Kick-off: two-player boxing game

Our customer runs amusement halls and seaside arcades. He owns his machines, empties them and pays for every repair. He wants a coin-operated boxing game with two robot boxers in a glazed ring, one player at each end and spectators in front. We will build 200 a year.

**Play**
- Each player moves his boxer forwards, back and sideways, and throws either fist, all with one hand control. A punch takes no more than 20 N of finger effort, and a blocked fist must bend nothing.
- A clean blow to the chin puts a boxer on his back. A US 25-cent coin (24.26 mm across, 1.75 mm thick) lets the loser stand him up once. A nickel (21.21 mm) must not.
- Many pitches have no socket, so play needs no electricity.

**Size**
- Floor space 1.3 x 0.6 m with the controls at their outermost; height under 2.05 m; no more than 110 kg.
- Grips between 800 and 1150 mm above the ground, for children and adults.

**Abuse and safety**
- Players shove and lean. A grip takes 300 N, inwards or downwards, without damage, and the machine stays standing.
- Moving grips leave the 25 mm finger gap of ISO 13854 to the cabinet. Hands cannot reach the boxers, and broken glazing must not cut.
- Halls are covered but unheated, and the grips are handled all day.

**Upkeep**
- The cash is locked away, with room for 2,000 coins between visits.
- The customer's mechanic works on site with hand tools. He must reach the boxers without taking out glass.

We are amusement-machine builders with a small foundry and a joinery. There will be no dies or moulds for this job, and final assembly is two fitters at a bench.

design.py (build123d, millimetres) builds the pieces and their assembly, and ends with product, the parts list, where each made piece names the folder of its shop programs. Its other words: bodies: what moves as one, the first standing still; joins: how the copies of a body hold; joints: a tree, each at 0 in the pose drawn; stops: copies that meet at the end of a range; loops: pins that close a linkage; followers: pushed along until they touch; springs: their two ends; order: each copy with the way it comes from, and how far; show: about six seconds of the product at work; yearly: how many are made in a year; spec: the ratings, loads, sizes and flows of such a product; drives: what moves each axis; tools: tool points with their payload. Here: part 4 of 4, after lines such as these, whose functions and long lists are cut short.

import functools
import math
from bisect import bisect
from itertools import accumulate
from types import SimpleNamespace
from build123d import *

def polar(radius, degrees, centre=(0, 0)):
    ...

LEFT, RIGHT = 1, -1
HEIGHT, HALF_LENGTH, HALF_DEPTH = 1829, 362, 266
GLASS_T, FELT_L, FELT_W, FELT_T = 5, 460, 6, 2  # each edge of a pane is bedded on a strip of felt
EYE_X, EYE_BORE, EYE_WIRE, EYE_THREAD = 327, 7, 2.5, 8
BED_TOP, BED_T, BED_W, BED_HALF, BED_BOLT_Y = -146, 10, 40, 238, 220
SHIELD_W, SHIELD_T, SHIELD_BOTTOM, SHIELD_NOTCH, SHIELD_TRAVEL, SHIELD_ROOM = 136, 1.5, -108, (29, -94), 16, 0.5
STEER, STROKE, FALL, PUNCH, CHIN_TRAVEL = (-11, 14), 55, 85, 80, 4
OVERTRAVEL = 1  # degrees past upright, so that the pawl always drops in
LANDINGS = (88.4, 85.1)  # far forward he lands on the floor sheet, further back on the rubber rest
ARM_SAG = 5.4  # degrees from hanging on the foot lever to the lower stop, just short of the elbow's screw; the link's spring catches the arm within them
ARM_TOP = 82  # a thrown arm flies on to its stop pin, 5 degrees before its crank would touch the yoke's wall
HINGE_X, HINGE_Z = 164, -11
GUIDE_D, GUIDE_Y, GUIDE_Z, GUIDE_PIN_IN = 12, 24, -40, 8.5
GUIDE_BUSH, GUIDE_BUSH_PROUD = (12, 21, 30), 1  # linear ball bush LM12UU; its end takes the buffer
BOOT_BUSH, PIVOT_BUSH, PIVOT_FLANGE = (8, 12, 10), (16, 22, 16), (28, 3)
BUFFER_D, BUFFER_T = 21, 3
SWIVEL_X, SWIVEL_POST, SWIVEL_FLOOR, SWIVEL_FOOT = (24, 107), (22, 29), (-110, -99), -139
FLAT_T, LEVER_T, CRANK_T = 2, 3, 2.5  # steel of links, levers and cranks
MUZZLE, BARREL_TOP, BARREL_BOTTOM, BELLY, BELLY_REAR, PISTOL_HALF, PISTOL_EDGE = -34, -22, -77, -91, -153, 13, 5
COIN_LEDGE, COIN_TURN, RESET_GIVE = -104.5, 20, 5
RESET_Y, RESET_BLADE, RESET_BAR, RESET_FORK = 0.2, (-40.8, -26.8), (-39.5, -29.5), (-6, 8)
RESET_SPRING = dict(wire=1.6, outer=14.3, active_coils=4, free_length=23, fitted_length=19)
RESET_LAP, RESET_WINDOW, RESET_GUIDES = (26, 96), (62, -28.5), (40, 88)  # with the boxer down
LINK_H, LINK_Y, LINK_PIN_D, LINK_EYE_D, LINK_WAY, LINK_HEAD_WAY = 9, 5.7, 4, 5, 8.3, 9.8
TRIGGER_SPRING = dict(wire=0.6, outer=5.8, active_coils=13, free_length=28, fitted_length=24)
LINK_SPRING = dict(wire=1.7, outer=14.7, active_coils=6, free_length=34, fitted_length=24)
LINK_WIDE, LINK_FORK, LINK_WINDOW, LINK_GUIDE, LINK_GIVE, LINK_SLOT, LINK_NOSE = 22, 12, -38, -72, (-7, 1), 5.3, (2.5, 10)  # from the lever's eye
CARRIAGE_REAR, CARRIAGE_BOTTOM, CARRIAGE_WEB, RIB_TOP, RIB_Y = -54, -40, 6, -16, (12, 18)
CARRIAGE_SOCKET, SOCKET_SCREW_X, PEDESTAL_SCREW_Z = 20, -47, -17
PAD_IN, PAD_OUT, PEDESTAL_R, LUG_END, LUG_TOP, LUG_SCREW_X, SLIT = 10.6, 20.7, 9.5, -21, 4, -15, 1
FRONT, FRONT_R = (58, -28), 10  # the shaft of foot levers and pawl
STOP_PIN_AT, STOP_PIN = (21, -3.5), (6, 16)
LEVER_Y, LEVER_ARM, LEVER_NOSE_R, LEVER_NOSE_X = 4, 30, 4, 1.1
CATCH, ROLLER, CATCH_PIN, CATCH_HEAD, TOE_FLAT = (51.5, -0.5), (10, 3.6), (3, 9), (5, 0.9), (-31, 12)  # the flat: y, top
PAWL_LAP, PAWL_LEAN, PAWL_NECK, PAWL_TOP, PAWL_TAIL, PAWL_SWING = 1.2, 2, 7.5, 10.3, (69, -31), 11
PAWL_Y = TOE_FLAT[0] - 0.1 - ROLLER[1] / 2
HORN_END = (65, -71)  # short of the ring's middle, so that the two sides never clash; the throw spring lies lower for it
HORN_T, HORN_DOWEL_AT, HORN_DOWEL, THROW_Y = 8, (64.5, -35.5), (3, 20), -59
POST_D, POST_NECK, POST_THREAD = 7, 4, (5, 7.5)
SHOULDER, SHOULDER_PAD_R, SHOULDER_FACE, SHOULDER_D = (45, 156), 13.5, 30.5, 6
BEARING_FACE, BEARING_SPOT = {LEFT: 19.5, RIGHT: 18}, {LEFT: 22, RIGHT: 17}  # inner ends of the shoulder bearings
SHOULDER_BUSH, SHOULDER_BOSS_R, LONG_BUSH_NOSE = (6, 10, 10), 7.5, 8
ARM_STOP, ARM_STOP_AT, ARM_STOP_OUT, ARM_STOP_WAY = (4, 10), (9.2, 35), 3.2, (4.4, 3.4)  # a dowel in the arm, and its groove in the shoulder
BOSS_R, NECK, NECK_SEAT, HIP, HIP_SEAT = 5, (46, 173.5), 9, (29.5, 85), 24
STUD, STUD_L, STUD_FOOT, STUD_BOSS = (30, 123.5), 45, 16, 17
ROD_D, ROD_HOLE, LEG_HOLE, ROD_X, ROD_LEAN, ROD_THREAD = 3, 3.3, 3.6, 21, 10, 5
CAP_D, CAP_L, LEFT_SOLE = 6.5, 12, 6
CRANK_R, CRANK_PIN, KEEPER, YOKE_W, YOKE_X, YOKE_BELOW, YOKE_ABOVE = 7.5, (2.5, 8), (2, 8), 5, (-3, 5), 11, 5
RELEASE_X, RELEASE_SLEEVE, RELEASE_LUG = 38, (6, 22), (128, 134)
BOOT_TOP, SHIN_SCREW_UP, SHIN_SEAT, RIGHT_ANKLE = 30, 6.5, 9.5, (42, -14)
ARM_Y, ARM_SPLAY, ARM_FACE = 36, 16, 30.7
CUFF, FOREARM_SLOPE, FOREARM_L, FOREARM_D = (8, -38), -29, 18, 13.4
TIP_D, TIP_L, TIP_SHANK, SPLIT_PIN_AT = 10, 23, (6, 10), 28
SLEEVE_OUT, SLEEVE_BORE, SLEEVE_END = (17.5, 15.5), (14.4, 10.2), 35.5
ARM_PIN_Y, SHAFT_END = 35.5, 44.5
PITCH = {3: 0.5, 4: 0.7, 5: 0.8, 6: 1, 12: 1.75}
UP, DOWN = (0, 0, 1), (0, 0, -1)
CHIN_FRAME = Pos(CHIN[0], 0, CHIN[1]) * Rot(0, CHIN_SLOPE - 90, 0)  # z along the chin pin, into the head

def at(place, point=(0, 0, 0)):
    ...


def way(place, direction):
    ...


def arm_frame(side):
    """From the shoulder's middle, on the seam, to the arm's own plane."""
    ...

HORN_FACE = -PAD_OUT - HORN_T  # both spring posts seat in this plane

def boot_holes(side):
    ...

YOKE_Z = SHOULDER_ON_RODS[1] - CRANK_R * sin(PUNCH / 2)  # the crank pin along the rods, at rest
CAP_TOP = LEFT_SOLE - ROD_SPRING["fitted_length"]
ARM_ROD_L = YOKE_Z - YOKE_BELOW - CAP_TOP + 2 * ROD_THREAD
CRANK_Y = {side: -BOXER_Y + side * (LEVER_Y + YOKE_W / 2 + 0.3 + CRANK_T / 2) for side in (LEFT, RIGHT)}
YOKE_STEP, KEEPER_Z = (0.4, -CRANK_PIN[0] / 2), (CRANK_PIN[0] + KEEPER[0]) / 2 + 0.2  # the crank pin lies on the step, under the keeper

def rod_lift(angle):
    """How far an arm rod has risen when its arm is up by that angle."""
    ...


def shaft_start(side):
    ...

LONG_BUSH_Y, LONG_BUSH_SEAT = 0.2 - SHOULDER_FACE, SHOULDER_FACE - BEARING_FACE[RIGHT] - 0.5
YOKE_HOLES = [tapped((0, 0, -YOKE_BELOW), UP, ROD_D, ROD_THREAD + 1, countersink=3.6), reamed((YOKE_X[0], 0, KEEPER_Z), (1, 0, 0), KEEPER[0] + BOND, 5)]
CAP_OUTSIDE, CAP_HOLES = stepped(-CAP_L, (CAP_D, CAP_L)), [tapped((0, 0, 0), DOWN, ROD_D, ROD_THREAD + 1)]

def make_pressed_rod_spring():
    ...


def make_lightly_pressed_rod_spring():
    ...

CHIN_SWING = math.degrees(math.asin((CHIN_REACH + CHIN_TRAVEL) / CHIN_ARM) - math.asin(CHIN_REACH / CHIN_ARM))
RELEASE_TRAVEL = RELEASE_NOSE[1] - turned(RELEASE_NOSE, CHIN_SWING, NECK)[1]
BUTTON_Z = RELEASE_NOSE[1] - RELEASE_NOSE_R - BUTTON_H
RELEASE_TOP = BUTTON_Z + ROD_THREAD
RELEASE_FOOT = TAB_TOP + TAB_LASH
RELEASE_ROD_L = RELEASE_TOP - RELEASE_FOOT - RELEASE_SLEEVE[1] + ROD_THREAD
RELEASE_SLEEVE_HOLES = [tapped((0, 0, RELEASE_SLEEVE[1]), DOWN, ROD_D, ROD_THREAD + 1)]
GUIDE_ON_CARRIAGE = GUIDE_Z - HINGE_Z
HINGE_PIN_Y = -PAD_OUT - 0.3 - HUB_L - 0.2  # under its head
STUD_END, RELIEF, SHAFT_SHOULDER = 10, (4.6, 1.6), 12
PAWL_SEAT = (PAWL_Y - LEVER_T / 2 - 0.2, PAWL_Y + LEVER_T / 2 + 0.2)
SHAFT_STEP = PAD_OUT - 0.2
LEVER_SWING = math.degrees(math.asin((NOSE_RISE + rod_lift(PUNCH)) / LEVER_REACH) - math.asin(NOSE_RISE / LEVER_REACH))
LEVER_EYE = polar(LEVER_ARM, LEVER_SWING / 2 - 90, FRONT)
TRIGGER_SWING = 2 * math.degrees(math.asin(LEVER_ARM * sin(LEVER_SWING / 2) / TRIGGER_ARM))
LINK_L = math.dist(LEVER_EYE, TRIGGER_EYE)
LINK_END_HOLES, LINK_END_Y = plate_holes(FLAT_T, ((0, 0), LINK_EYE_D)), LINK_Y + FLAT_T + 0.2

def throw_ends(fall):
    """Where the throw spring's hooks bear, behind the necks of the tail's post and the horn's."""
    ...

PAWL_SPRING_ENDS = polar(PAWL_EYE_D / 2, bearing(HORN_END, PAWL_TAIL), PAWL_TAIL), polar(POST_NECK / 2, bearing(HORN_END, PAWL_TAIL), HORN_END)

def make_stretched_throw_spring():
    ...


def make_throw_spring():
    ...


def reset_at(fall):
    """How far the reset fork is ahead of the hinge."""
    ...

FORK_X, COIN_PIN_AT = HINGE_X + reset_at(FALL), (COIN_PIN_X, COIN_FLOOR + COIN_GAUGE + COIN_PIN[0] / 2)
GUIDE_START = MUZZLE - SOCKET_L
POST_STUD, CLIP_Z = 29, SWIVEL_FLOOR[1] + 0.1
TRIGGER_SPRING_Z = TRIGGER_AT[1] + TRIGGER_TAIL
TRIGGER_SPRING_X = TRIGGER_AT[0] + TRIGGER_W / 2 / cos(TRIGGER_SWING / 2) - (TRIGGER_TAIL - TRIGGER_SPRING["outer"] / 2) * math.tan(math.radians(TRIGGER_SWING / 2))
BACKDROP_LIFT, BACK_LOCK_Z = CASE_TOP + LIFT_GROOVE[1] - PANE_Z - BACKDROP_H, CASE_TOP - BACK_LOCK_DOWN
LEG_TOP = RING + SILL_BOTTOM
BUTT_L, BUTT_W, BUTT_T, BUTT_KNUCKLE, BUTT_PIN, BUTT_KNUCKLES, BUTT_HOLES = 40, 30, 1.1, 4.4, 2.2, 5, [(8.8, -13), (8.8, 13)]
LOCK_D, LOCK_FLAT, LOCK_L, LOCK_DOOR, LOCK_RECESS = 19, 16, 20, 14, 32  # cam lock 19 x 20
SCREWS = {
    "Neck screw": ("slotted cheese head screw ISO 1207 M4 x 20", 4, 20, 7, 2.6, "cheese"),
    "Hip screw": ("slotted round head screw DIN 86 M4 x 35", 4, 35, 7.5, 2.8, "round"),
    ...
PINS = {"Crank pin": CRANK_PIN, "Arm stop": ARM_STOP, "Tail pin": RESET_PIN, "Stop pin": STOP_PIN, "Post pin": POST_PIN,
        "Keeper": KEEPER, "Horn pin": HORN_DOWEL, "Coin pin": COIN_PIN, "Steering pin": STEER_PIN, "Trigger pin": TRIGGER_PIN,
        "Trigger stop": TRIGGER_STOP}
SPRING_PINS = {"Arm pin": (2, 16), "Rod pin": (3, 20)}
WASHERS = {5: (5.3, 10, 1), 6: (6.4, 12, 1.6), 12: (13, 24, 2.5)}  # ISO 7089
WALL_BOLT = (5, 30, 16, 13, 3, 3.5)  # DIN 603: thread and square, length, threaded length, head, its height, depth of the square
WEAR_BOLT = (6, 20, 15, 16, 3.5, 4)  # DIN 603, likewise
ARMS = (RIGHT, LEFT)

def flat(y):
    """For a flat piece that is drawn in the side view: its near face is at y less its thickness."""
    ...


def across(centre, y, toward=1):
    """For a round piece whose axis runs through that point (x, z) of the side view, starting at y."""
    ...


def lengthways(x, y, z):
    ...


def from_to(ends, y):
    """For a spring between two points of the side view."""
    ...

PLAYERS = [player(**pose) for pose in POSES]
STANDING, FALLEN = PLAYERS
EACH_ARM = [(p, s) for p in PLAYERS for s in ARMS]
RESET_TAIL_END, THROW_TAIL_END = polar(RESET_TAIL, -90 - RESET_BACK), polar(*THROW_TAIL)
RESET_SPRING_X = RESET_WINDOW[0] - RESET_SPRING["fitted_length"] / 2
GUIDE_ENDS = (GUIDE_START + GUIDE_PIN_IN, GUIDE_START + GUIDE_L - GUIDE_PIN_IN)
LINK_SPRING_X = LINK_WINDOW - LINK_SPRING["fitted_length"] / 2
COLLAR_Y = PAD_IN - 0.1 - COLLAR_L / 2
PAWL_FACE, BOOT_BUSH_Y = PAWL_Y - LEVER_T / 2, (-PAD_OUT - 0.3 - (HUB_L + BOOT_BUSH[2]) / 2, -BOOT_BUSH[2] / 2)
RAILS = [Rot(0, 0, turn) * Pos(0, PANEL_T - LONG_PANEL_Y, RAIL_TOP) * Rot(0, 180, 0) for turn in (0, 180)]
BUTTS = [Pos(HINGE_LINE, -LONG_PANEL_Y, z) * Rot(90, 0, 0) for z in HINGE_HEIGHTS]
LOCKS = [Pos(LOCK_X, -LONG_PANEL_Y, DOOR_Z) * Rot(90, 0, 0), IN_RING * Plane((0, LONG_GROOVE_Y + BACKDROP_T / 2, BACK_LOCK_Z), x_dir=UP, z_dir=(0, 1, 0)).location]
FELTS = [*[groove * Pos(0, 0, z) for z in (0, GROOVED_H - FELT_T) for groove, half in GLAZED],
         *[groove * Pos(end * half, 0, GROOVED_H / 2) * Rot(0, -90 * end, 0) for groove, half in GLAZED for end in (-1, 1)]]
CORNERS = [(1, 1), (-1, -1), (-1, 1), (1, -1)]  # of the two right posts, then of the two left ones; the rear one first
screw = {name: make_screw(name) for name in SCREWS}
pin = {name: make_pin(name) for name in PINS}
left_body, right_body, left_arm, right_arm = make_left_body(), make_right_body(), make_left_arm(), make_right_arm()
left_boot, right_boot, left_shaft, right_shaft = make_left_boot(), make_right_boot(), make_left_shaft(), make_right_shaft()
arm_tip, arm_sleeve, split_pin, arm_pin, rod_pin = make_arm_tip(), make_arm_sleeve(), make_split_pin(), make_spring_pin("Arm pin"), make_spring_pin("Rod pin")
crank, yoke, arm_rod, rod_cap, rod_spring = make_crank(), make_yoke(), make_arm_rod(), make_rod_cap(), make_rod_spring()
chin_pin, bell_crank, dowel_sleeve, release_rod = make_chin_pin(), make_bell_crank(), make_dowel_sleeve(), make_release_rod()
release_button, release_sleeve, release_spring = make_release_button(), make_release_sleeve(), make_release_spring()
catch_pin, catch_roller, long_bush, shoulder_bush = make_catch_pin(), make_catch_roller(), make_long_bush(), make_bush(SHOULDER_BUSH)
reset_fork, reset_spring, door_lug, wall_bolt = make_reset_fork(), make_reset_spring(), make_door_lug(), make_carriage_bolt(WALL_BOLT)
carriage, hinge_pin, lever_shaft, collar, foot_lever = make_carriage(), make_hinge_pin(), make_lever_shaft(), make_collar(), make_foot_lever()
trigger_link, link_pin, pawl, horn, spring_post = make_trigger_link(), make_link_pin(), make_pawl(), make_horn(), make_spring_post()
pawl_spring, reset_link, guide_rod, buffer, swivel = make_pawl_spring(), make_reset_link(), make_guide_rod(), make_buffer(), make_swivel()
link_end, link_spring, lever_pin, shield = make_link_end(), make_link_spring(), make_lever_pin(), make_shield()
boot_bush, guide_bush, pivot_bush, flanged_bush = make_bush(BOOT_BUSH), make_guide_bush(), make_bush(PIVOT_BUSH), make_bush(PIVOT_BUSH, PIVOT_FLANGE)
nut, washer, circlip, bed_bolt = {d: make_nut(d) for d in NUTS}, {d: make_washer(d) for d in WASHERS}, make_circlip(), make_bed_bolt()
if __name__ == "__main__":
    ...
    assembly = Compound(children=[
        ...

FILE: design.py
        *[p.link * flat(s * (LINK_Y + FLAT_T / 2) + FLAT_T / 2) * trigger_link for p, s in EACH_ARM],  # Trigger link
        *[p.link_end * flat(s * (LINK_END_Y + FLAT_T / 2) + FLAT_T / 2) * link_end for p, s in EACH_ARM],  # Link end
        *[p.link_end * lengthways(LINK_SPRING_X, s * (LINK_END_Y - 0.1), 0) * link_spring for p, s in EACH_ARM],  # Link spring
        *[p.link * across((x, 0), s * y, s) * link_pin for x, y in ((0, 0), (LINK_L + LINK_GUIDE, FLAT_T + 0.2)) for p, s in EACH_ARM],  # Link pin
        *[p.carriage * across(LEVER_EYE, 0, s) * lever_pin for p, s in EACH_ARM],  # Lever pin
        *[p.reset * flat(RESET_Y + FLAT_T) * reset_link for p in PLAYERS],  # Reset link
        *[p.reset * flat(-RESET_Y) * reset_fork for p in PLAYERS],  # Reset fork
        *[p.reset * lengthways(RESET_SPRING_X, 0, RESET_WINDOW[1]) * reset_spring for p in PLAYERS],  # Reset spring
        *[p.reset * across((x, RESET_WINDOW[1]), RESET_Y + LEVER_Y + LEVER_T / 2, -1) * link_pin for p in PLAYERS for x in RESET_GUIDES],  # Reset pin
        *[p.reset * across(COIN_PIN_AT, RESET_Y + FLAT_T, -1) * pin["Coin pin"] for p in PLAYERS],  # Coin pin
        *[p.pistol * lengthways(GUIDE_START, s * GUIDE_Y, GUIDE_Z) * guide_rod for p, s in EACH_ARM],  # Guide rod
        *[p.pistol * Pos(x, s * GUIDE_Y, GUIDE_Z) * rod_pin for p in PLAYERS for x in GUIDE_ENDS for s in ARMS],  # Rod pin
        *[p.pistol * lengthways(x, s * GUIDE_Y, GUIDE_Z) * buffer for p in PLAYERS for x in (MUZZLE, HINGE_X + CARRIAGE_REAR - BUFFER_T) for s in ARMS],  # Buffer

        *[p.carriage * carriage for p in PLAYERS],  # Carriage
        *[p.carriage * across((0, 0), HINGE_PIN_Y) * hinge_pin for p in PLAYERS],  # Hinge pin
        *[p.carriage * across((0, 0), PAD_OUT) * screw["Hinge screw"] for p in PLAYERS],  # Hinge screw
        *[p.carriage * Pos(LUG_SCREW_X, s * (PAD_IN + PAD_OUT) / 2, LUG_TOP) * screw["Clamp screw"] for p, s in EACH_ARM],  # Clamp screw
        *[p.carriage * across((SOCKET_SCREW_X, GUIDE_ON_CARRIAGE), s * (GUIDE_Y + GUIDE_D / 2 + SCREWS["Socket screw"][2]), s) * screw["Socket screw"] for p, s in EACH_ARM],  # Socket screw
        *[p.carriage * across((0, PEDESTAL_SCREW_Z), PAD_OUT) * screw["Pedestal screw"] for p in PLAYERS],  # Pedestal screw
        *[p.carriage * across((0, 0), s * COLLAR_Y) * collar for p, s in EACH_ARM],  # Hinge collar
        *[p.carriage * across(STOP_PIN_AT, -PAD_OUT - 6.8) * pin["Stop pin"] for p in PLAYERS],  # Stop pin
        *[p.carriage * across(FRONT, 0) * lever_shaft for p in PLAYERS],  # Lever shaft
        *[p.carriage * across(FRONT, y, s) * washer[6] for p in PLAYERS for s, y in zip(ARMS, (PAWL_SEAT[0], PAD_OUT))],  # Shaft washer
        *[p.carriage * across(FRONT, y + s * WASHERS[6][2], s) * nut[6] for p in PLAYERS for s, y in zip(ARMS, (PAWL_SEAT[0], PAD_OUT))],  # Shaft nut
        *[p.carriage * across(FRONT, s * COLLAR_Y) * collar for p in PLAYERS for s in (-1, 0, 1)],  # Lever collar
        *[p.carriage * flat(s * LEVER_Y + LEVER_T / 2) * foot_lever for p, s in EACH_ARM],  # Foot lever
        *[p.carriage * flat(PAWL_FACE + LEVER_T) * pawl for p in PLAYERS],  # Pawl
        *[p.carriage * flat(-PAD_OUT) * horn for p in PLAYERS],  # Horn
        *[p.carriage * across(HORN_DOWEL_AT, PAWL_FACE) * pin["Horn pin"] for p in PLAYERS],  # Horn pin
        *[place * spring_post for p in PLAYERS for place in (p.carriage * across(HORN_END, 0, -1), p.hinge * across(THROW_TAIL_END, 0, -1))],  # Spring post
        *[p.carriage * from_to(PAWL_SPRING_ENDS, PAWL_Y) * pawl_spring for p in PLAYERS],  # Pawl spring
        STANDING.carriage * from_to(throw_ends(STANDING.fall), THROW_Y) * make_stretched_throw_spring(),  # Stretched throw spring-1
        FALLEN.carriage * from_to(throw_ends(FALLEN.fall), THROW_Y) * make_throw_spring(),  # Throw spring-1

        *[p.boxer * left_body for p in PLAYERS],  # Left body
        *[p.boxer * right_body for p in PLAYERS],  # Right body
        *[p.boxer * across(centre, 0) * dowel_sleeve for p in PLAYERS for centre in (NECK, HIP)],  # Dowel sleeve
        *[p.boxer * across(NECK, -NECK_SEAT, -1) * screw["Neck screw"] for p in PLAYERS],  # Neck screw
        *[p.boxer * across(HIP, -HIP_SEAT, -1) * screw["Hip screw"] for p in PLAYERS],  # Hip screw
        *[p.boxer * across(STUD, s * (STUD_FOOT + STUD_L), s) * screw["Elbow stop"] for p, s in EACH_ARM],  # Elbow stop
        *[p.ankle[LEFT] * left_boot for p in PLAYERS],  # Left boot
        *[p.ankle[RIGHT] * right_boot for p in PLAYERS],  # Right boot
        *[p.ankle[s] * lengthways(SHIN_SEAT, 0, BOOT_TOP + SHIN_SCREW_UP) * screw["Shin screw"] for p, s in EACH_ARM],  # Shin screw
        *[p.hinge * across((0, 0), y) * boot_bush for p in PLAYERS for y in BOOT_BUSH_Y],  # Boot bush
        *[p.hinge * across(CATCH, TOE_FLAT[0] + CATCH_PIN[1], -1) * catch_pin for p in PLAYERS],  # Catch pin
        *[p.hinge * across(CATCH, PAWL_Y - ROLLER[1] / 2) * catch_roller for p in PLAYERS],  # Catch roller
        *[p.hinge * across(RESET_TAIL_END, 5, -1) * pin["Tail pin"] for p in PLAYERS],  # Tail pin
        *[p.boxer * across(SHOULDER, BEARING_FACE[LEFT] + 0.5) * shoulder_bush for p in PLAYERS],  # Shoulder bush
        *[p.boxer * across(SHOULDER, LONG_BUSH_Y) * long_bush for p in PLAYERS],  # Long bush
        *[p.shoulder[LEFT] * arm_frame(LEFT) * left_arm for p in PLAYERS],  # Left arm
        *[p.shoulder[RIGHT] * arm_frame(RIGHT) * right_arm for p in PLAYERS],  # Right arm
        *[p.shoulder[LEFT] * across((0, 0), shaft_start(LEFT), LEFT) * left_shaft for p in PLAYERS],  # Left shaft
        *[p.shoulder[RIGHT] * across((0, 0), shaft_start(RIGHT), RIGHT) * right_shaft for p in PLAYERS],  # Right shaft
        *[p.shoulder[s] * lengthways(-1.5, s * ARM_PIN_Y, 0) * arm_pin for p, s in EACH_ARM],  # Arm pin
        *[p.shoulder[s] * across(polar(*ARM_STOP_AT), s * (ARM_FACE - ARM_STOP_OUT), s) * pin["Arm stop"] for p, s in EACH_ARM],  # Arm stop
        *[p.forearm[s] * arm_tip for p, s in EACH_ARM],  # Arm tip
        *[p.forearm[s] * arm_sleeve for p, s in EACH_ARM],  # Arm sleeve
        *[p.forearm[s] * across((0, SPLIT_PIN_AT), -SLEEVE_OUT[1] / 2 - 0.1, -1) * split_pin for p, s in EACH_ARM],  # Split pin
        *[p.crank[s] * flat(CRANK_Y[s] + CRANK_T / 2) * crank for p, s in EACH_ARM],  # Crank
        *[p.crank[s] * across((CRANK_R, 0), CRANK_Y[s] + s * CRANK_T / 2, -s) * pin["Crank pin"] for p, s in EACH_ARM],  # Crank pin
        *[p.rod[s] * Pos(0, 0, YOKE_Z) * yoke for p, s in EACH_ARM],  # Yoke
        *[p.rod[s] * lengthways(YOKE_X[0], 0, YOKE_Z + KEEPER_Z) * pin["Keeper"] for p, s in EACH_ARM],  # Keeper
        *[p.rod[s] * Pos(0, 0, CAP_TOP - ROD_THREAD) * arm_rod for p, s in EACH_ARM],  # Arm rod
        *[p.rod[s] * Pos(0, 0, CAP_TOP) * rod_cap for p, s in EACH_ARM],  # Rod cap
        *[p.rod[s] * Pos(0, 0, CAP_TOP) * rod_spring for p, s in EACH_ARM[:2]],  # Rod spring
        FALLEN.rod[RIGHT] * Pos(0, 0, CAP_TOP) * make_lightly_pressed_rod_spring(),  # Lightly pressed rod spring-1
        FALLEN.rod[LEFT] * Pos(0, 0, CAP_TOP) * make_pressed_rod_spring(),  # Pressed rod spring-1
        *[p.boxer * CHIN_FRAME * chin_pin for p in PLAYERS],  # Chin pin
        *[p.boxer * flat(CRANK_T / 2) * bell_crank for p in PLAYERS],  # Bell crank
        *[p.release * Pos(0, 0, RELEASE_TOP - RELEASE_ROD_L) * release_rod for p in PLAYERS],  # Release rod
        *[p.release * Pos(0, 0, BUTTON_Z) * release_button for p in PLAYERS],  # Release button
        *[p.release * Pos(0, 0, RELEASE_FOOT) * release_sleeve for p in PLAYERS],  # Release sleeve
        *[p.release * Pos(0, 0, RELEASE_LUG[1]) * release_spring for p in PLAYERS],  # Release spring
    ])


# ======================================================================== the product


def made(name, material, finish, **more):
    return {name: dict(folder=more.pop("folder", name.lower().replace(" ", "_")), material=material, finish=finish, **more)}


def bought(name, what, material, finish, **more):
    return {name: dict(bought=what, material=material, finish=finish, **more)}


def thread(male, d, start, end, pitch=None):
    """A thread along the piece's z; start and end may also be points."""
    ends = [[0, 0, z] if isinstance(z, (int, float)) else [*z] for z in (start, end)]
    return {"male": male, "d": d, "pitch": pitch or PITCH[d], "from": ends[0], "to": ends[1]}

def taps(holes):
    return [thread(False, h["tap"], h["at"], [a + h["tap_depth"] * b for a, b in zip(h["at"], h["along"])]) for h in holes if "tap" in h]


def bought_screw(name):
    what, d, length, head, high, kind = SCREWS[name]
    if kind in ("sunk", "socket"):
        return {name: dict(bought=what)}
    return bought(name, what, "steel", "nickel", threads=[thread(True, d, 0, -length, -0.45 * d if kind == "wood" else None)])


def bought_pin(name):
    d, length = PINS[name]
    if name == "Steering pin":
        return bought(name, f"hardened dowel pin {d} m6 x {length}, steel, ISO 8734", "hardened steel", "steel")
    if name == "Coin pin":
        return bought(name, f"hardened bearing roller {d} x {length}, DIN 5402", "hardened steel", "steel")
    return {name: dict(bought=f"ISO2338 {d}x{length}")}


def bronze_bush(name, size):
    return bought(name, "sintered bronze bush {} x {} x {}".format(*size), "sintered bronze SINT-A50, oil-soaked", "bronze, brass-coloured")


ALLOY, IRON, MILD, SHEET, BAR, BRASS, WIRE = "aluminium A356", "cast iron", "mild steel S235", "steel DC01", "free-cutting steel 11SMnPb30", "brass C360", "spring steel"
STRONG, TOUGH, CASED, BEARING = "structural steel S355", "alloy steel 42CrMo4", "case-hardening steel 16MnCr5", "bearing steel 100Cr6"
DUCTILE, BRONZE, SHAFTING = "ductile iron", "phosphor bronze", "hardened shaft steel"
BUFFED, BLACK, BLUED, RED, OAK = "polished aluminium", "black paint", "blackened steel", "#a3201b paint", "oak"
BUTT, CAM_LOCK = "brass butt hinge 40 x 30 x 1.1, 2 screws a leaf, 3 kg a pair", "cash door lock, barrel M19 x 20, screwed-on cam 35"
PIECES = [
    made("Left body", ALLOY, BUFFED), made("Right body", ALLOY, BUFFED), made("Left arm", ALLOY, BUFFED), made("Right arm", ALLOY, BUFFED),
    made("Left boot", DUCTILE, BLACK), made("Right boot", DUCTILE, BLACK, threads=taps(boot_holes(RIGHT))), made("Left shaft", TOUGH, "steel"), made("Right shaft", TOUGH, "steel"),
    made("Long bush", BRONZE, "bronze, brass-coloured"), made("Catch pin", TOUGH, "steel"), made("Catch roller", BEARING, "steel"),
    made("Arm tip", BAR, BLUED), made("Arm sleeve", "acetate", "#d9cfc4 translucent plastic"), made("Crank", MILD, "steel"),
    made("Yoke", BRASS, "brass", threads=taps(YOKE_HOLES)), made("Rod cap", BRASS, "brass", threads=taps(CAP_HOLES)),
    made("Arm rod", "steel C45", "steel", threads=[thread(True, ROD_D, 0, ROD_THREAD), thread(True, ROD_D, ARM_ROD_L - ROD_THREAD, ARM_ROD_L)]),
    made("Release rod", "steel C45", "steel", threads=[thread(True, ROD_D, 0, ROD_THREAD), thread(True, ROD_D, RELEASE_ROD_L - ROD_THREAD, RELEASE_ROD_L)]),
    made("Release button", BRASS, "brass", threads=[thread(False, ROD_D, 0, ROD_THREAD)]),
    made("Release sleeve", BRASS, "brass", threads=taps(RELEASE_SLEEVE_HOLES)),
    made("Chin pin", BAR, "steel"), made("Bell crank", MILD, "steel"), made("Dowel sleeve", BRASS, "brass"),
    *[made(name, WIRE, "steel") for name in ("Rod spring", "Release spring", "Throw spring", "Pawl spring", "Trigger spring", "Link spring", "Reset spring")],
    *[made(name, WIRE, "steel") for name in ("Pressed rod spring", "Lightly pressed rod spring", "Stretched throw spring")],
    made("Carriage", DUCTILE, BLACK), made("Swivel", IRON, BLACK), made("Hinge pin", BAR, BLUED),
    made("Lever shaft", BAR, BLUED, threads=[thread(True, 6, PAWL_SEAT[0] - STUD_END, PAWL_SEAT[0]), thread(True, 6, SHAFT_STEP, SHAFT_STEP + STUD_END)]),
    *[made(name, BAR, BLUED, folder="collar") for name in ("Hinge collar", "Lever collar", "Trigger collar")],
    *[made(name, MILD, BLUED) for name in ("Foot lever", "Trigger link", "Link end")], made("Pawl", CASED, BLUED),
    made("Horn", MILD, BLUED, threads=[thread(False, POST_THREAD[0], (*HORN_END, HORN_T), (*HORN_END, 0))]),
    made("Spring post", BAR, BLUED, threads=[thread(True, POST_THREAD[0], -HORN_FACE - POST_THREAD[1], -HORN_FACE)]),
    *[made(name, STRONG, BLUED) for name in ("Reset link", "Reset fork")], *[made(name, BAR, BLUED, folder="link_pin") for name in ("Link pin", "Reset pin")],
    made("Lever pin", BAR, BLUED), made("Guide rod", SHAFTING, BLUED), made("Buffer", "leather", "brown leather"),
    made("Pivot post", BAR, "steel", threads=[thread(True, 12, BED_TOP - POST_STUD, BED_TOP)]), made("Coin finger", WIRE, BLUED),
    made("Left pistol half", IRON, "nickel"), made("Right pistol half", IRON, "nickel"), made("Upper trigger", STRONG, "nickel"), made("Lower trigger", STRONG, "nickel"),
    made("Ring floor", SHEET, "#5a5048 paint"), made("Rest", "rubber", "black rubber"), made("Rest strip", SHEET, BLUED),
    *[made(name, "beech", RED) for name in ("Side sill", "Long sill", "Right post", "Left post", "Right rear post", "Left rear post")],
    made("Backdrop", "plywood", "#d9c765 paint"), made("Card", "card", "white card"), made("Side card", "card", "white card"),
    made("Back panel", "plywood", BLACK), made("Roof", "plywood", OAK), made("Sign", "plywood", RED), made("Leg", "oak", OAK), made("Batten", "beech", "beech"),
    *[made(name, "plywood", OAK) for name in ("Front panel", "End panel", "Door", "Shelf")],
    made("Runner", STRONG, BLACK), made("Bed rail", MILD, BLACK), made("Bed bar", MILD, BLACK), *[made(name, SHEET, BLACK) for name in ("Wall plate", "Shield", "Coin chute", "Door lug")],
    made("Cash box", "galvanised steel DX51D", "zinc steel"), made("Wear strip", BRASS, "brass"),
    *[bought_screw(name) for name in SCREWS], *[bought_pin(name) for name in PINS],
    *[bought(name, f"slotted spring pin ISO 8752 {d} x {length}, heavy duty", WIRE, "oiled spring steel", flexible=True) for name, (d, length) in SPRING_PINS.items()],
    bought("Split pin", "opened split pin ISO1234 1.6 x 20, zinc-plated steel", "mild steel", "zinc steel", flexible=True),
    bronze_bush("Boot bush", BOOT_BUSH), bronze_bush("Shoulder bush", SHOULDER_BUSH), bronze_bush("Pivot bush", PIVOT_BUSH),
    bought("Guide bush", "linear ball bush {} x {} x {}, standard, 410 N".format(*GUIDE_BUSH), "bearing steel", "ground steel", grams=32),
    bought("Wall bolt", "carriage bolt M5 x 30, DIN 603, class 4.6, zinc plated", "steel", "zinc steel", threads=[thread(True, WALL_BOLT[0], -WALL_BOLT[1], WALL_BOLT[2] - WALL_BOLT[1])]),
    bought("Strip bolt", "carriage bolt M6 x 20, DIN 603, class 8.8, zinc plated", "steel", "zinc steel", threads=[thread(True, WEAR_BOLT[0], -WEAR_BOLT[1], WEAR_BOLT[2] - WEAR_BOLT[1])]),
    bought("Flanged bush", "oil-soaked bronze collar bush 16/22 x 16, collar 28 x 3", "sintered bronze SINT-A50, oil-soaked", "bronze, brass-coloured"),
    bought("Circlip", "shaft circlip DIN 471 16 x 1, groove 15.2 x 1.1", WIRE, "blackened spring steel", flexible=True),
    {"Bed bolt": dict(bought="ISO4017 M6x22"), "Bed nut": dict(bought="ISO7040 M6"), "Shaft nut": dict(bought="ISO7040 M6"), "Shaft washer": dict(bought="ISO7089 M6"),
     "Pivot nut": dict(bought="ISO7040 M12"), "Pivot washer": dict(bought="ISO7089 M12"), "Rest nut": dict(bought="ISO10511 M4"), "Finger washer": dict(bought="ISO7089 M5"),
     "Wall nut": dict(bought="ISO7040 M5"), "Wall washer": dict(bought="ISO7089 M5"), "Strip nut": dict(bought="ISO7040 M6"), "Strip washer": dict(bought="ISO7089 M6")},
    *[bought(name, "plain beech dowel, 8 mm, 25 long", "beech", "beech") for name in ("Sill dowel", "Corner dowel", "Post dowel")],
    *[bought(name, f"toughened safety glass {GLASS_T} mm, made to size", "glass", "clear") for name in ("Front pane", "Side pane")],
    bought("Felt", f"self-adhesive felt glazing strip {FELT_W} x {FELT_T}, {FELT_L} long", "felt", "black felt"),
    bought("Rope", "braided cotton sash cord 6.4 mm, 2.8 m", "cotton rope", "#9a8f7c fabric", grams=60),
    bought("Screw eye", "screw eye 2.5 x 14, eye 7, wood thread", "steel", RED, threads=[thread(True, EYE_WIRE, -EYE_THREAD, 0, -1.12)]),
    bought("Tack", "round head escutcheon nail 1.4 x 5", "steel", BLUED),
    bought("Fixed leaf", BUTT, "brass", "brass"), bought("Moving leaf", BUTT, "brass", "brass"),
    bought("Lock barrel", CAM_LOCK, "zinc die-cast", "chrome", threads=[thread(True, LOCK_D, 0, -LOCK_L, 1)]),
    bought("Lock plug", CAM_LOCK, "zinc die-cast", "zinc steel"), bought("Lock cam", CAM_LOCK, "steel", "zinc steel"),
    bought("Lock nut", CAM_LOCK, "zinc steel", "zinc steel", threads=[thread(False, LOCK_D, -LOCK_DOOR, -LOCK_DOOR - 3, 1)]),
    bought("Coin", "US 25-cent coin", "copper-nickel", "nickel", grams=5.67, prop=True),
]


def copies(name, count, first=1):
    return [f"{name}-{k}" for k in range(first, first + count)]


def put(what, direction, travel, place=Pos(), **more):
    """A step of the order; the direction is given in that frame."""
    return {"put": [what] if isinstance(what, str) else what, "from": way(place, direction), "travel": travel, **more}


def led(what, place, *moves):
    """A step with several straight moves, from its place outward."""
    return {"put": [what] if isinstance(what, str) else what, "path": [way(place, move) for move in moves]}


def group(name, first, *steps):
    return {"group": name, "steps": [{"put": [first]}, *steps]}


X, Y, BACKWARD, NEAR = (1, 0, 0), (0, 1, 0), (-1, 0, 0), (0, -1, 0)


def side_of_game(n):
    """Bodies, joins, joints and order of assembly of the left (0) or the right (1) player's side."""
    p, who = PLAYERS[n], ("left", "right")[n]
    g = SimpleNamespace(bodies={}, joins=[], joints=[], stops=[], loops=[], followers=[], springs=[])

    def one(name):
        return f"{name}-{n + 1}"

    def some(name, count=2):
        return copies(name, count, n * count + 1)

    def own(name):
        return f"{who} {name}"

    def joint(name, kind, on, moves, place, point, axis, span, drawn=0, **more):
        g.joints.append(dict(name=own(name), type=kind, on=on if on == "cabinet" else own(on), moves=own(moves), at=at(place, point), axis=way(place, axis),
                             **({"range": [round(v - drawn, 3) for v in span]} if span else {}), **more))

    def stop(name, value, *between):
        g.stops.append(dict(joint=own(name), at=round(value, 3), between=between))

    def follows(name, *between):
        g.followers.append(dict(joint=own(name), between=between, toward=-1))

    def spring(copy, a, b, **more):
        g.springs.append({"copy": copy, "from": [own(a[0]), at(*a[1:])], "to": [own(b[0]), at(*b[1:])], **more})

    def press(piece, *into):
        g.joins.extend([other, piece, "press"] for other in into)

    def glue(piece, *others):
        g.joins.extend([other, piece, "glue"] for other in others)

    def side_point(point, y=0):
        return point[0], y, point[1]

    throw_spring, falling = ("Stretched throw spring-1", "Throw spring-1")[n], (-OVERTRAVEL, LANDINGS[n])
    rod_springs = [copies("Rod spring", 2), ["Lightly pressed rod spring-1", "Pressed rod spring-1"]][n]
    horn_post, tail_post = some("Spring post")
    halves, boots = [one("Right pistol half"), one("Left pistol half")], [one("Right boot"), one("Left boot")]
    buffers, rod_pins, guide_bushes = some("Buffer", 4), some("Rod pin", 4), some("Guide bush", 4)
    bodies = {
        "swivel": [*map(one, ("Swivel", "Flanged bush", "Pivot bush", "Steering pin", "Coin finger")), *guide_bushes, *some("Finger screw"), *some("Finger washer")],
        "carriage": [*map(one, ("Carriage", "Hinge pin", "Hinge screw", "Stop pin", "Lever shaft", "Horn", "Horn pin", "Trigger pin", "Trigger stop", "Trigger collar", "Pawl spring",
                                "Pedestal screw")),
                     *halves, horn_post, throw_spring, *buffers, *rod_pins, *some("Pistol screw", 4), *some("Lever collar", 3),
                     *[c for name in ("Guide rod", "Clamp screw", "Socket screw", "Hinge collar", "Shaft washer", "Shaft nut", "Trigger spring") for c in some(name)]],
        "boxer": [*map(one, ("Left body", "Right body", "Neck screw", "Hip screw", "Catch pin", "Tail pin", "Release spring", "Shoulder bush", "Long bush")), *boots, tail_post,
                  *[c for name in ("Dowel sleeve", "Elbow stop", "Shin screw", "Boot bush") for c in some(name)]],
        "chin pin": [one("Chin pin")], "bell crank": [one("Bell crank")], "roller": [one("Catch roller")],
        "release rod": [*map(one, ("Release rod", "Release button", "Release sleeve"))],
        "pawl": [one("Pawl")], "shield": [one("Shield")],
        "reset fork": [one("Reset fork"), one("Reset spring")], "reset link": [one("Reset link"), one("Coin pin"), *some("Reset pin")]}

    press(one("Swivel"), one("Flanged bush"), one("Pivot bush"))
    press(one("Carriage"), *rod_pins[2:])
    press(halves[1], one("Trigger pin"), one("Trigger stop"), rod_pins[1])  # the two dowels are only tapped in; the other half shuts them in
    press(halves[0], rod_pins[0])
    press(one("Bed bar"), one("Post pin"))
    press(one("Reset link"), one("Coin pin"), *some("Reset pin"))
    press(one("Left body"), one("Shoulder bush"))
    press(one("Right body"), one("Long bush"))
    press(boots[0], some("Boot bush")[0])
    press(boots[1], some("Boot bush")[1])
    g.joins.append([one("Hinge pin"), one("Carriage"), "clamp"])
    glue(one("Swivel"), one("Steering pin"), *guide_bushes)
    glue(one("Carriage"), one("Stop pin"), one("Horn pin"), *buffers[2:])
    glue(boots[0], one("Catch pin"))
    glue(boots[1], one("Tail pin"))
    # Glue on a thread is a locking compound that a screwdriver undoes
    glue(one("Release rod"), one("Release button"), one("Release sleeve"))
    glue(one("Left body"), one("Neck screw"), one("Hip screw"))
    glue(one("Hinge pin"), one("Hinge screw"))
    glue(one("Horn"), horn_post)
    glue(boots[0], tail_post)

    joint("steering", "hinge", "cabinet", "swivel", p.bed, (0, 0, SWIVEL_FOOT), UP, STEER, p.steer, holds_by="hand")
    joint("advance", "slide", "swivel", "carriage", p.pistol, (0, 0, GUIDE_Z), X, (0, STROKE), p.advance, holds_by="hand", **({"after": {own("fall"): -p.fall, "left advance": -STROKE}} if p.fall else {}))
    joint("shield", "slide", "cabinet", "shield", p.shield, (0, SHIELD_BOTTOM, 0), X, (-SHIELD_TRAVEL, SHIELD_TRAVEL), p.aside)
    joint("fall", "hinge", "carriage", "boxer", p.carriage, (0, 0, 0), NEAR, falling, p.fall, after={"left advance": -STROKE} if p.fall else {own("chin"): CHIN_TRAVEL})
    joint("reset", "slide", "carriage", "reset fork", p.reset, (FORK_X, -RESET_Y, RESET_BAR[0]), X, [*map(reset_at, falling)], reset_at(p.fall))
    joint("reset give", "slide", "reset fork", "reset link", p.reset, side_point(RESET_WINDOW), BACKWARD, (0, RESET_GIVE))
    joint("roller", "hinge", "boxer", "roller", p.hinge, side_point(CATCH, PAWL_Y), Y, None)
    # The other's fist pushes the chin pin in; the release spring brings it back through the bell crank
    joint("chin", "slide", "boxer", "chin pin", p.boxer * CHIN_FRAME, (0, 0, 0), UP, (0, CHIN_TRAVEL), holds_by="load")
    joint("bell crank", "hinge", "boxer", "bell crank", p.boxer, side_point(NECK), NEAR, (0, CHIN_SWING))
    joint("release", "slide", "boxer", "release rod", p.release, (0, 0, BOOT_TOP), DOWN, (0, RELEASE_TRAVEL))
    joint("pawl", "hinge", "carriage", "pawl", p.carriage, side_point(FRONT, PAWL_Y), NEAR, (0, PAWL_SWING))
    for end in STEER:
        stop("steering", end - p.steer, one("Steering pin"), one("Bed bar"))
    stop("advance", -p.advance, buffers[2], guide_bushes[2])
    stop("advance", STROKE - p.advance, buffers[0], guide_bushes[0])
    for end in (-SHIELD_TRAVEL, SHIELD_TRAVEL):
        stop("shield", end - p.aside, one("Shield"), one("End panel"))
    stop("fall", falling[0] - p.fall, boots[0], one("Stop pin"))
    stop("fall", falling[1] - p.fall, one("Left body"), ("Ring floor-1", "Rest-2")[n])
    for end in (0, CHIN_TRAVEL):
        stop("chin", end, one("Chin pin"), one("Left body"))
    for end in (0, RESET_GIVE):
        stop("reset give", end, some("Reset pin")[0], one("Reset fork"))
    stop("pawl", 0, one("Pawl"), one("Horn pin"))
    follows("bell crank", one("Bell crank"), one("Chin pin"))
    follows("release", one("Release button"), one("Bell crank"))
    follows("pawl", one("Pawl"), one("Release sleeve"), one("Catch roller"))
    g.loops.append(dict(between=[own("reset fork"), own("boxer")], type="slot", at=at(p.hinge, side_point(RESET_TAIL_END, -RESET_Y - FLAT_T / 2)), axis=way(p.hinge, Y), along=UP))
    # The shield's notch rides on the barrel; there is no pin
    g.loops.append(dict(between=[own("carriage"), own("shield")], type="slot", at=at(p.shield, (0, BELLY, SHIELD_T / 2)), axis=UP, along=way(p.pistol, X)))
    spring(throw_spring, *[(body, p.carriage, side_point(end, THROW_Y)) for body, end in zip(("boxer", "carriage"), throw_ends(p.fall))])
    spring(one("Pawl spring"), *[(body, p.carriage, side_point(end, PAWL_Y)) for body, end in zip(("pawl", "carriage"), PAWL_SPRING_ENDS)])
    spring(one("Release spring"), ("boxer", p.release, (0, 0, RELEASE_LUG[1])), ("release rod", p.release, (0, 0, BUTTON_Z)))
    spring(one("Reset spring"), *[(body, p.reset, (RESET_SPRING_X + x, 0, RESET_WINDOW[1])) for body, x in (("reset fork", 0), ("reset link", RESET_SPRING["fitted_length"]))], window=True)

    steps = SimpleNamespace(cranks=[], yokes=[], arms=[], rods=[], triggers=[], levers=[], links=[])
    for k, s in enumerate(ARMS):
        hand, out, number = ("Right", "Left")[k], (0, s, 0), 2 * n + k + 1
        limb, shaft, blade = one(f"{hand} arm"), one(f"{hand} shaft"), one(("Lower trigger", "Upper trigger")[k])
        c = {name: f"{name}-{number}" for name in ("Arm pin", "Arm stop", "Arm tip", "Arm sleeve", "Split pin", "Crank", "Crank pin", "Yoke", "Keeper", "Arm rod", "Rod cap", "Foot lever",
                                                  "Trigger link", "Trigger spring", "Elbow stop", "Link pin", "Lever pin", "Link end", "Link spring", "Shin screw")}
        guide_pin, rod_spring = f"Link pin-{number + 4}", rod_springs[k]
        arm_, rod_, lever_, trigger_, link_ = (f"{('cross', 'jab')[k]} {name}" for name in ("arm", "rod", "lever", "trigger", "link"))
        bodies |= {arm_: [limb, shaft, *[c[name] for name in ("Arm pin", "Arm stop", "Arm tip", "Arm sleeve", "Split pin", "Crank", "Crank pin")]],
                   rod_: [c["Arm rod"], c["Yoke"], c["Keeper"], c["Rod cap"]], lever_: [c["Foot lever"], c["Lever pin"]], trigger_: [blade, c["Link pin"]],
                   link_: [c["Trigger link"], guide_pin, c["Link end"], c["Link spring"]]}  # its end slides, but only when the fist is blocked
        bodies["boxer"].append(rod_spring)
        press(limb, c["Arm pin"], c["Arm tip"], c["Arm stop"])
        press(c["Crank"], shaft, c["Crank pin"])
        press(c["Foot lever"], c["Lever pin"])
        press(c["Trigger link"], guide_pin)
        press(blade, c["Link pin"])
        glue(c["Yoke"], c["Keeper"])
        glue(c["Arm rod"], c["Yoke"], c["Rod cap"])
        glue(boots[k], c["Shin screw"])
        glue(one(f"{hand} body"), c["Elbow stop"], boots[k])
        glue(halves[k], buffers[k])
        link_y, end_y = (s * (y + FLAT_T / 2) for y in (LINK_Y, LINK_END_Y))
        joint(trigger_, "hinge", "carriage", trigger_, p.trigger, (0, s * LEVER_Y, 0), Y, (0, TRIGGER_SWING))
        joint(link_, "hinge", trigger_, link_, p.link, (0, link_y, 0), Y, (-TRIGGER_SWING - 1, 1))
        joint(lever_, "hinge", "carriage", lever_, p.carriage, side_point(FRONT, s * LEVER_Y), Y, (0, LEVER_SWING))
        joint(rod_, "slide", "boxer", rod_, p.rod[s], (0, 0, BOOT_TOP), UP, (rod_lift(-ARM_SAG), rod_lift(ARM_TOP)), p.lift[s])
        joint(arm_, "hinge", "boxer", arm_, p.shoulder[s], (0, s * SHOULDER_FACE, 0), NEAR, (-ARM_SAG, ARM_TOP), p.arms[s], **({"holds_by": "posed"} if p.arms[s] else {}))
        for end in (0, TRIGGER_SWING):
            stop(trigger_, end, blade, one("Trigger stop"))
        for end in (-ARM_SAG, ARM_TOP):
            stop(arm_, end - p.arms[s], c["Arm stop"], one(f"{hand} body"))
        follows(rod_, c["Rod cap"], c["Foot lever"])
        g.loops.append(dict(between=[own(link_), own(lever_)], at=at(p.carriage, side_point(LEVER_EYE, end_y)), axis=way(p.carriage, Y)))
        follows(arm_, c["Crank pin"], c["Yoke"])
        spring(rod_spring, (rod_, p.rod[s], (0, 0, CAP_TOP)), ("boxer", p.rod[s], (0, 0, LEFT_SOLE - p.lift[s])))
        spring(c["Trigger spring"], *[(body, p.pistol, (TRIGGER_SPRING_X + x, s * LEVER_Y, TRIGGER_SPRING_Z))
                                      for body, x in ((trigger_, 0), ("carriage", TRIGGER_SPRING["fitted_length"]))])
        spring(c["Link spring"], *[(link_, p.link_end, (LINK_SPRING_X + x, s * (LINK_END_Y - 0.1), 0)) for x in (0, LINK_SPRING["fitted_length"])], window=True)
        steps.cranks.append(group(own(f"{hand.lower()} crank"), c["Crank"], put(c["Crank pin"], out, 12, p.boxer), put(shaft, out, 6, p.boxer)))
        steps.yokes += [group(own(rod_), c["Yoke"], put(c["Keeper"], BACKWARD, 10, p.rod[s])), put("@" + own(rod_), NEAR, 20, p.boxer),
                        put(c["Arm rod"], DOWN, 180, p.rod[s])]
        steps.arms += [group(own(arm_), limb, put(c["Arm stop"], (0, -s, 0), 10, p.boxer), put(c["Arm tip"], UP, 15, p.forearm[s]),
                             put(c["Arm sleeve"], UP, 50, p.forearm[s]), put(c["Split pin"], NEAR, 20, p.forearm[s])),
                       put("@" + own(arm_), out, 20, p.boxer), put(c["Arm pin"], BACKWARD, 25, p.shoulder[s]), put(c["Elbow stop"], out, 50, p.boxer)]
        steps.rods += [put(rod_spring, DOWN, 40, p.rod[s]), put(c["Rod cap"], DOWN, 10, p.rod[s])]
        steps.triggers.append(group(own(trigger_), blade, put(c["Trigger link"], out, 5, p.pistol), put(c["Link pin"], out, 10, p.pistol)))
        steps.levers += [group(own(lever_), c["Foot lever"], put(c["Link end"], out, 5, p.pistol), put(c["Lever pin"], out, 12, p.pistol)),
                         put("@" + own(lever_), DOWN, 30, p.pistol)]
        steps.links += [put(guide_pin, out, 10, p.pistol), put(c["Link spring"], out, 16, p.pistol)]
    g.bodies = {own(name): members for name, members in bodies.items()}

    def fit(what, direction, travel, **more):
        return put(what, direction, travel, p.pistol, **more)

    def fix(what, direction, travel):
        return put(what, direction, travel, p.boxer)

    lever_collars, trigger_springs = some("Lever collar", 3), some("Trigger spring")
    g.unit = [
        group(own("carriage"), one("Carriage"), fit(some("Guide rod"), BACKWARD, 25), fit(rod_pins[2:], UP, 25), fit(buffers[2:], BACKWARD, 170),
              *[fit(screw_, (0, s, 0), 10) for screw_, s in zip(some("Socket screw"), ARMS)], fit(one("Pedestal screw"), Y, 10),
              fit(one("Horn pin"), NEAR, 12), group(own("horn"), one("Horn"), fit(horn_post, NEAR, 8)), fit("@" + own("horn"), NEAR, 20),
              fit(lever_collars[0], X, 25), *steps.levers[:2], fit(lever_collars[1], X, 25), *steps.levers[2:], fit(lever_collars[2], X, 25),
              fit(one("Lever shaft"), NEAR, 60), fit(some("Shaft washer")[1], Y, 12), fit(some("Shaft nut")[1], Y, 12),
              fit(one("Pawl"), NEAR, 30), fit(some("Shaft washer")[0], NEAR, 12), fit(some("Shaft nut")[0], NEAR, 12), fit(one("Pawl spring"), NEAR, 40),
              fit(some("Clamp screw"), UP, 16)),
        group(own("pistol"), halves[1], fit([one("Trigger pin"), one("Trigger stop")], NEAR, 14),
              group(own("reset link"), one("Reset link"), fit(one("Coin pin"), NEAR, 5), fit(one("Reset fork"), NEAR, 5), fit(some("Reset pin"), NEAR, 8),
                    fit(one("Reset spring"), NEAR, 16)),
              fit("@" + own("reset link"), NEAR, 10),
              steps.triggers[1], fit("@" + own("jab trigger"), NEAR, 22), fit(trigger_springs[1], NEAR, 12), fit(one("Trigger collar"), NEAR, 15),
              steps.triggers[0], fit("@" + own("cross trigger"), NEAR, 15), fit(trigger_springs[0], NEAR, 12),
              fit(halves[0], NEAR, 20), fit(some("Pistol screw", 4), NEAR, 25)),
        # The ball bushes are bonded in while a rod through each pair holds them in line.
        group(own("unit"), one("Swivel"), fit(one("Flanged bush"), DOWN, 18), fit(one("Pivot bush"), UP, 18), fit(one("Steering pin"), DOWN, 28),
              fit(guide_bushes[:2], BACKWARD, 32), fit(guide_bushes[2:], X, 32), fit(one("Pivot post"), DOWN, 50), fit(one("Circlip"), UP, 8),
              fit(one("Coin finger"), UP, 75), fit(some("Finger washer"), NEAR, 40), fit(some("Finger screw"), NEAR, 50),
              fit("@" + own("carriage"), X, 170), fit(buffers[:2], BACKWARD, 25), fit("@" + own("pistol"), BACKWARD, 340), fit(rod_pins[:2], UP, 25), *steps.links),
        fit("@" + own("unit"), UP, 200),
        *[led(one(name), p.bed, (0, 0, -20), (90, 0, 0), (0, 130, 0), (0, 0, 200)) for name in ("Pivot washer", "Pivot nut")],
        # The gap is set at assembly: the wear strip is raised against a feeler gauge under the belly, and its nuts are tightened to 9 N m.
        led(one("Wear strip"), p.bed, (28, 0, 0), (0, 150, 0), (0, 0, 200)), put(some("Strip bolt"), BACKWARD, 22, p.bed),
        *[led(some(name)[k], p.bed, (20, 0, 0), (0, s * 45, 0), (0, 0, 200)) for name in ("Strip washer", "Strip nut") for k, s in enumerate(ARMS)]]
    # Every rod is screwed into its yoke or button, and each crank hooked in, while the halves lie open.
    g.boxer = [
        group(own("right half"), one("Right body"), fix(one("Long bush"), NEAR, 35), fix(one("Release spring"), Y, 20), fix(one("Release button"), Y, 20),
              fix(one("Release rod"), DOWN, 185), fix(some("Dowel sleeve"), Y, 8), fix(one("Bell crank"), Y, 8), fix(one("Chin pin"), Y, 8)),
        group(own("right boot"), boots[0], fix(some("Boot bush")[0], NEAR, 12), fix(tail_post, NEAR, 8)),
        group(own("left boot"), boots[1], fix(some("Boot bush")[1], NEAR, 12), fix(one("Tail pin"), NEAR, 10)),
        group(own("boxer"), one("Left body"), fix(one("Shoulder bush"), Y, 12), steps.cranks[1], fix("@" + own("left crank"), NEAR, 50), *steps.yokes[3:], *steps.yokes[:3],
              steps.cranks[0], fix("@" + own("right crank"), NEAR, 10), fix("@" + own("right half"), NEAR, 50), fix([one("Neck screw"), one("Hip screw")], NEAR, 40),
              *[put("@" + own(("right boot", "left boot")[k]), DOWN, 75, p.ankle[s]) for k, s in enumerate(ARMS)],
              fix(one("Release sleeve"), DOWN, 10), *steps.rods, *steps.arms),
        # His pins go in straight from the side, where the long sills are not yet in place.
        fit(some("Hinge collar"), UP, 25), fit("@" + own("boxer"), UP, 120), fit(one("Hinge pin"), NEAR, 310), fit(one("Hinge screw"), Y, 290), fit(one("Stop pin"), NEAR, 290),
        group(own("catch"), one("Catch pin"), fix(one("Catch roller"), Y, 15)), fix("@" + own("catch"), NEAR, 290),
        *[put(some("Shin screw")[k], X, 10, p.ankle[s]) for k, s in enumerate(ARMS)], led(throw_spring, p.pistol, (0, -12, 0), (-54, 0, 0), (0, 0, 95))]
    return g


SIDES = [side_of_game(n) for n in (0, 1)]
POSTS = ["Right rear post-1", "Right post-1", "Left rear post-1", "Left post-1"]
PANELS_UNDER_SILLS = [("End panel-2", "Side sill-1"), ("End panel-1", "Side sill-2"), ("Back panel-1", "Long sill-1"), ("Front panel-1", "Long sill-2")]
FELT_LINED = ["Long sill-2", *copies("Side sill", 2), *["Roof-1"] * 3, *[POSTS[k] for k in (1, 3, 0, 3, 1, 2)]]
DOOR_LEAVES = ["Door-1", "Lock barrel-1", "Lock nut-1", *copies("Moving leaf", 2), *copies("Leaf screw", 4, 5), "Door lug-1", *copies("Lug screw", 3)]
BACK_DOOR = ["Backdrop-1", "Lock barrel-2", "Lock nut-2", "Card-1", *copies("Tack", 4)]
CABINET_JOINS = [
    *[[panel, f"Leg-{k}", "glue"] for panel, legs in (("Front panel-1", (1, 2)), ("End panel-2", (2, 3)), ("Back panel-1", (3, 4)), ("End panel-1", (4, 1))) for k in legs],
    *[[shelf_, panel, "glue"] for shelf_ in copies("Shelf", 2) for panel in ("Front panel-1", "Back panel-1")],
    *[[batten_, "Shelf-2", "glue"] for batten_ in copies("Batten", 3)], *[["Cash box-1", batten_, "rests"] for batten_ in copies("Batten", 2)], ["Coin-1", "Cash box-1", "rests"],
    *[[dowel, piece, "glue"] for k, pair in enumerate(PANELS_UNDER_SILLS[:2]) for dowel in copies("Sill dowel", 2, 2 * k + 1) for piece in pair],
    *[[dowel, sill, "glue"] for k, (a, b) in enumerate(CORNERS) for dowel in copies("Corner dowel", 2, 2 * k + 1) for sill in (f"Side sill-{1 + (a < 0)}", f"Long sill-{1 + (b < 0)}")],
    *[[*pair, "glue"] for pair in PANELS_UNDER_SILLS],
    *[[dowel, piece, "glue"] for k, post in enumerate(POSTS) for dowel in copies("Post dowel", 2, 2 * k + 1) for piece in (post, f"Long sill-{k % 2 + 1}")],
    *[[f"Coin chute-{k}", f"Wall plate-{k}", "weld"] for k in (1, 2)], *[[f"Side card-{k}", f"Side pane-{k}", "glue"] for k in (1, 2)],
    *[[strip, piece, "glue"] for strip, piece in zip(copies("Felt", len(FELTS)), FELT_LINED)],
    *[[f"Rope-{k + 1}", eye, "tie"] for k in (0, 1) for eye in copies("Screw eye", 4, 4 * k + 1)], ["Sign-1", "Roof-1", "glue"]]
CABINET_ORDER = [
    {"put": ["Back panel-1"]}, put(copies("Shelf", 2), NEAR, 30),
    group("front", "Front panel-1", put("Door lug-2", Y, 10), put(copies("Lug screw", 3, 4), Y, 20)), put("@front", NEAR, 30),
    put(["Leg-1", "Leg-4"], BACKWARD, 30), put(["Leg-2", "Leg-3"], X, 30), put(copies("End panel", 2), UP, LEG_TOP),
    put(copies("Runner", 2), DOWN, 20), put(copies("Runner screw", 8), DOWN, 60),
    group("door", "Door-1", put(["Lock barrel-1", "Lock plug-1"], NEAR, 30), put("Lock nut-1", Y, 12), put("Lock cam-1", Y, 10),
          put("Door lug-1", Y, 10), put(copies("Lug screw", 3), Y, 20)),
    led("@door", Pos(), (0, 60, 0), (0, 0, 520)), put([*copies("Fixed leaf", 2), *copies("Moving leaf", 2)], NEAR, 10), put(copies("Leaf screw", 8), NEAR, 15),
    led("Batten-3", Pos(), (0, 30, 0), (0, 0, 520)), put(copies("Batten", 2), UP, 520), put("Cash box-1", UP, 510), put("Coin-1", UP, 510),
    # Each wall plate is pushed down on its bolts before they are tightened, so that a lean on the pistol cannot shift it.
    *[step for k, out in ((1, BACKWARD), (2, X)) for step in (
        group(f"chute {k}", f"Wall plate-{k}", put(f"Coin chute-{k}", (-out[0], 0, 0), 10)), put(f"@chute {k}", UP, 400), put(copies("Wall bolt", 4, 4 * k - 3), out, 35),
        *[led(copies(name, 4, 4 * k - 3), Pos(), (-25 * out[0], 0, 0), (0, 0, 200)) for name in ("Wall washer", "Wall nut")])],
    put(copies("Shield", 2), UP, 95),
    group("bed", "Bed bar-1", put(copies("Bed rail", 2), DOWN, 10), put("Bed bar-2", UP, 10), put(copies("Bed bolt", 4), UP, 25), put(copies("Bed nut", 4), DOWN, 14),
          put(copies("Post pin", 2), UP, 12)),
    put("@bed", UP, 170), *[led(copies("Rail screw", 4, 4 * k + 1), place, (0, 60, 0), (0, 0, -170)) for k, place in enumerate(RAILS)]]
RING_ORDER = [
    put(copies("Sill dowel", 4), UP, 20), put(copies("Side sill", 2), UP, 20),
    group("floor", "Ring floor-1", put(copies("Rest", 2), UP, 10), put(copies("Rest strip", 2), Y, 70), put(copies("Rest screw", 2), UP, 25), put(copies("Rest nut", 2), DOWN, 10)),
    put("@floor", UP, 40), put(copies("Floor screw", 6), UP, 15)]
CASE_ORDER = [
    *[step for k, out in enumerate((Y, NEAR)) for step in (put([*copies("Corner dowel", 2, 2 * k + 1), *copies("Corner dowel", 2, 2 * k + 5)], out, 20), put(f"Long sill-{k + 1}", out, 35))],
    put(copies("Felt", 3), UP, 10), put(copies("Post dowel", 8), UP, 15), put(POSTS, UP, 20), put(copies("Felt", 6, 7), UP, 480),
    *[put([f"Screw eye-{k + 1 + tier}" for k, corner in enumerate(CORNERS) if corner[1] == b for tier in (0, 4)], (0, -b, 0), 12) for b in (1, -1)],
    {"put": copies("Rope", 2), "in_place": "tied"},
    group("back door", "Backdrop-1", put("Card-1", NEAR, 5), put(copies("Tack", 4), NEAR, 7), put(["Lock barrel-2", "Lock plug-2"], Y, 30),
          put("Lock nut-2", NEAR, 20), put("Lock cam-2", NEAR, 10)),
    put("@back door", UP, 480), put(["Front pane-1", *copies("Side pane", 2)], UP, 480),
    put("Side card-1", BACKWARD, 5), put("Side card-2", X, 5),
    group("roof", "Roof-1", put(copies("Felt", 3, 4), DOWN, 10)), put("@roof", UP, 20), put(copies("Roof screw", 4), UP, 55), put("Sign-1", UP, 20)]


def both(what):
    return [entry for side in SIDES for entry in getattr(side, what)]


def scene(seconds, **to):
    drawn = {f"{who}_{joint}": value for who, p in zip(("left", "right"), PLAYERS) for joint, value in (("steering", p.steer), ("advance", p.advance), ("fall", p.fall))}
    return {"move": {name.replace("_", " "): round(value - drawn.get(name, 0), 3) for name, value in to.items()}, "seconds": seconds}


product = {
    "name": "Coin-operated boxing game",
    "yearly": 200,
    "pieces": {name: entry for piece in PIECES for name, entry in piece.items()},
    "bodies": {"cabinet": ["Back panel-1"], "door": DOOR_LEAVES, "lock": ["Lock plug-1", "Lock cam-1"], "back door": BACK_DOOR, "back lock": ["Lock plug-2", "Lock cam-2"],
               **SIDES[0].bodies, **SIDES[1].bodies},
    "joins": CABINET_JOINS + both("joins"),
    "joints": [*both("joints"),
               dict(name="lock", type="hinge", on="door", moves="lock", at=at(LOCKS[0]), axis=NEAR, range=[0, 90], holds_by=["Lock barrel-1", "Lock plug-1"]),
               dict(name="back lock", type="hinge", on="back door", moves="back lock", at=at(LOCKS[1]), axis=Y, range=[0, 90], holds_by=["Lock barrel-2", "Lock plug-2"]),
               # Once it is lifted, its foot swings out at the back
               dict(name="back door", type="slide", on="cabinet", moves="back door", at=at(LOCKS[1]), axis=UP, range=[0, round(BACKDROP_LIFT, 3)], after={"back lock": 90}, holds_by="hand"),
               dict(name="door", type="hinge", on="cabinet", moves="door", at=at(BUTTS[0], (0, 0, BUTT_KNUCKLE / 2)), axis=DOWN, range=[0, 178], after={"lock": 90}, holds_by="hand")],
    "stops": [*both("stops"), dict(joint="door", at=0, between=["Door-1", "Batten-3"]),
              dict(joint="back door", at=0, between=["Backdrop-1", "Long sill-1"]), dict(joint="back door", at=round(BACKDROP_LIFT, 3), between=["Backdrop-1", "Roof-1"])],
    "drives": [],  # every axis is worked by hand

    "tools": [{"on": tip, "at": at(p.forearm[s], (0, 0, FOREARM_L + TIP_L)), "payload_kg": 0} for tip, (p, s) in zip(copies("Arm tip", 4), EACH_ARM)],  # the fists
    "loops": both("loops"),
    "followers": both("followers"),
    "springs": both("springs"),
    "order": [*CABINET_ORDER, *both("unit"), *RING_ORDER, *both("boxer"), *CASE_ORDER],
    "show": [
        scene(0.5, left_advance=30), scene(0.9, right_advance=44.3, right_fall=0), scene(0.2, right_advance=50, right_reset_give=3.4),
        scene(0.1, right_advance=53, right_reset_give=0),
        scene(0.6, right_advance=30, left_steering=7, right_steering=7), scene(0.3, left_cross_trigger=TRIGGER_SWING),
        scene(0.3, left_cross_trigger=0, right_cross_trigger=TRIGGER_SWING), scene(0.3, right_cross_trigger=0, left_jab_trigger=TRIGGER_SWING),
        scene(0.7, left_jab_trigger=0, left_advance=40, right_advance=40, left_steering=-3.1, right_steering=-3.1),
        scene(0.4, right_jab_trigger=20), scene(0.2, right_jab_trigger=22.2, left_chin=CHIN_TRAVEL), scene(0.7, left_fall=87),
        scene(0.5, left_chin=0, right_advance=15, right_jab_trigger=TRIGGER_SWING, right_cross_trigger=TRIGGER_SWING),
        scene(0.5, right_jab_trigger=0, right_cross_trigger=0)],
    "spec": {"size": [None, 2 * HALF_DEPTH, HEIGHT], "grams": 91000,
             "loads": [{"on": "Left pistol half-1", "newtons": 300, "way": push} for push in (X, DOWN)],
             "work": [{"drive": "left jab trigger", "by": "finger", "out": "left jab arm", "travel": PUNCH, "newtons": 50}]},
}
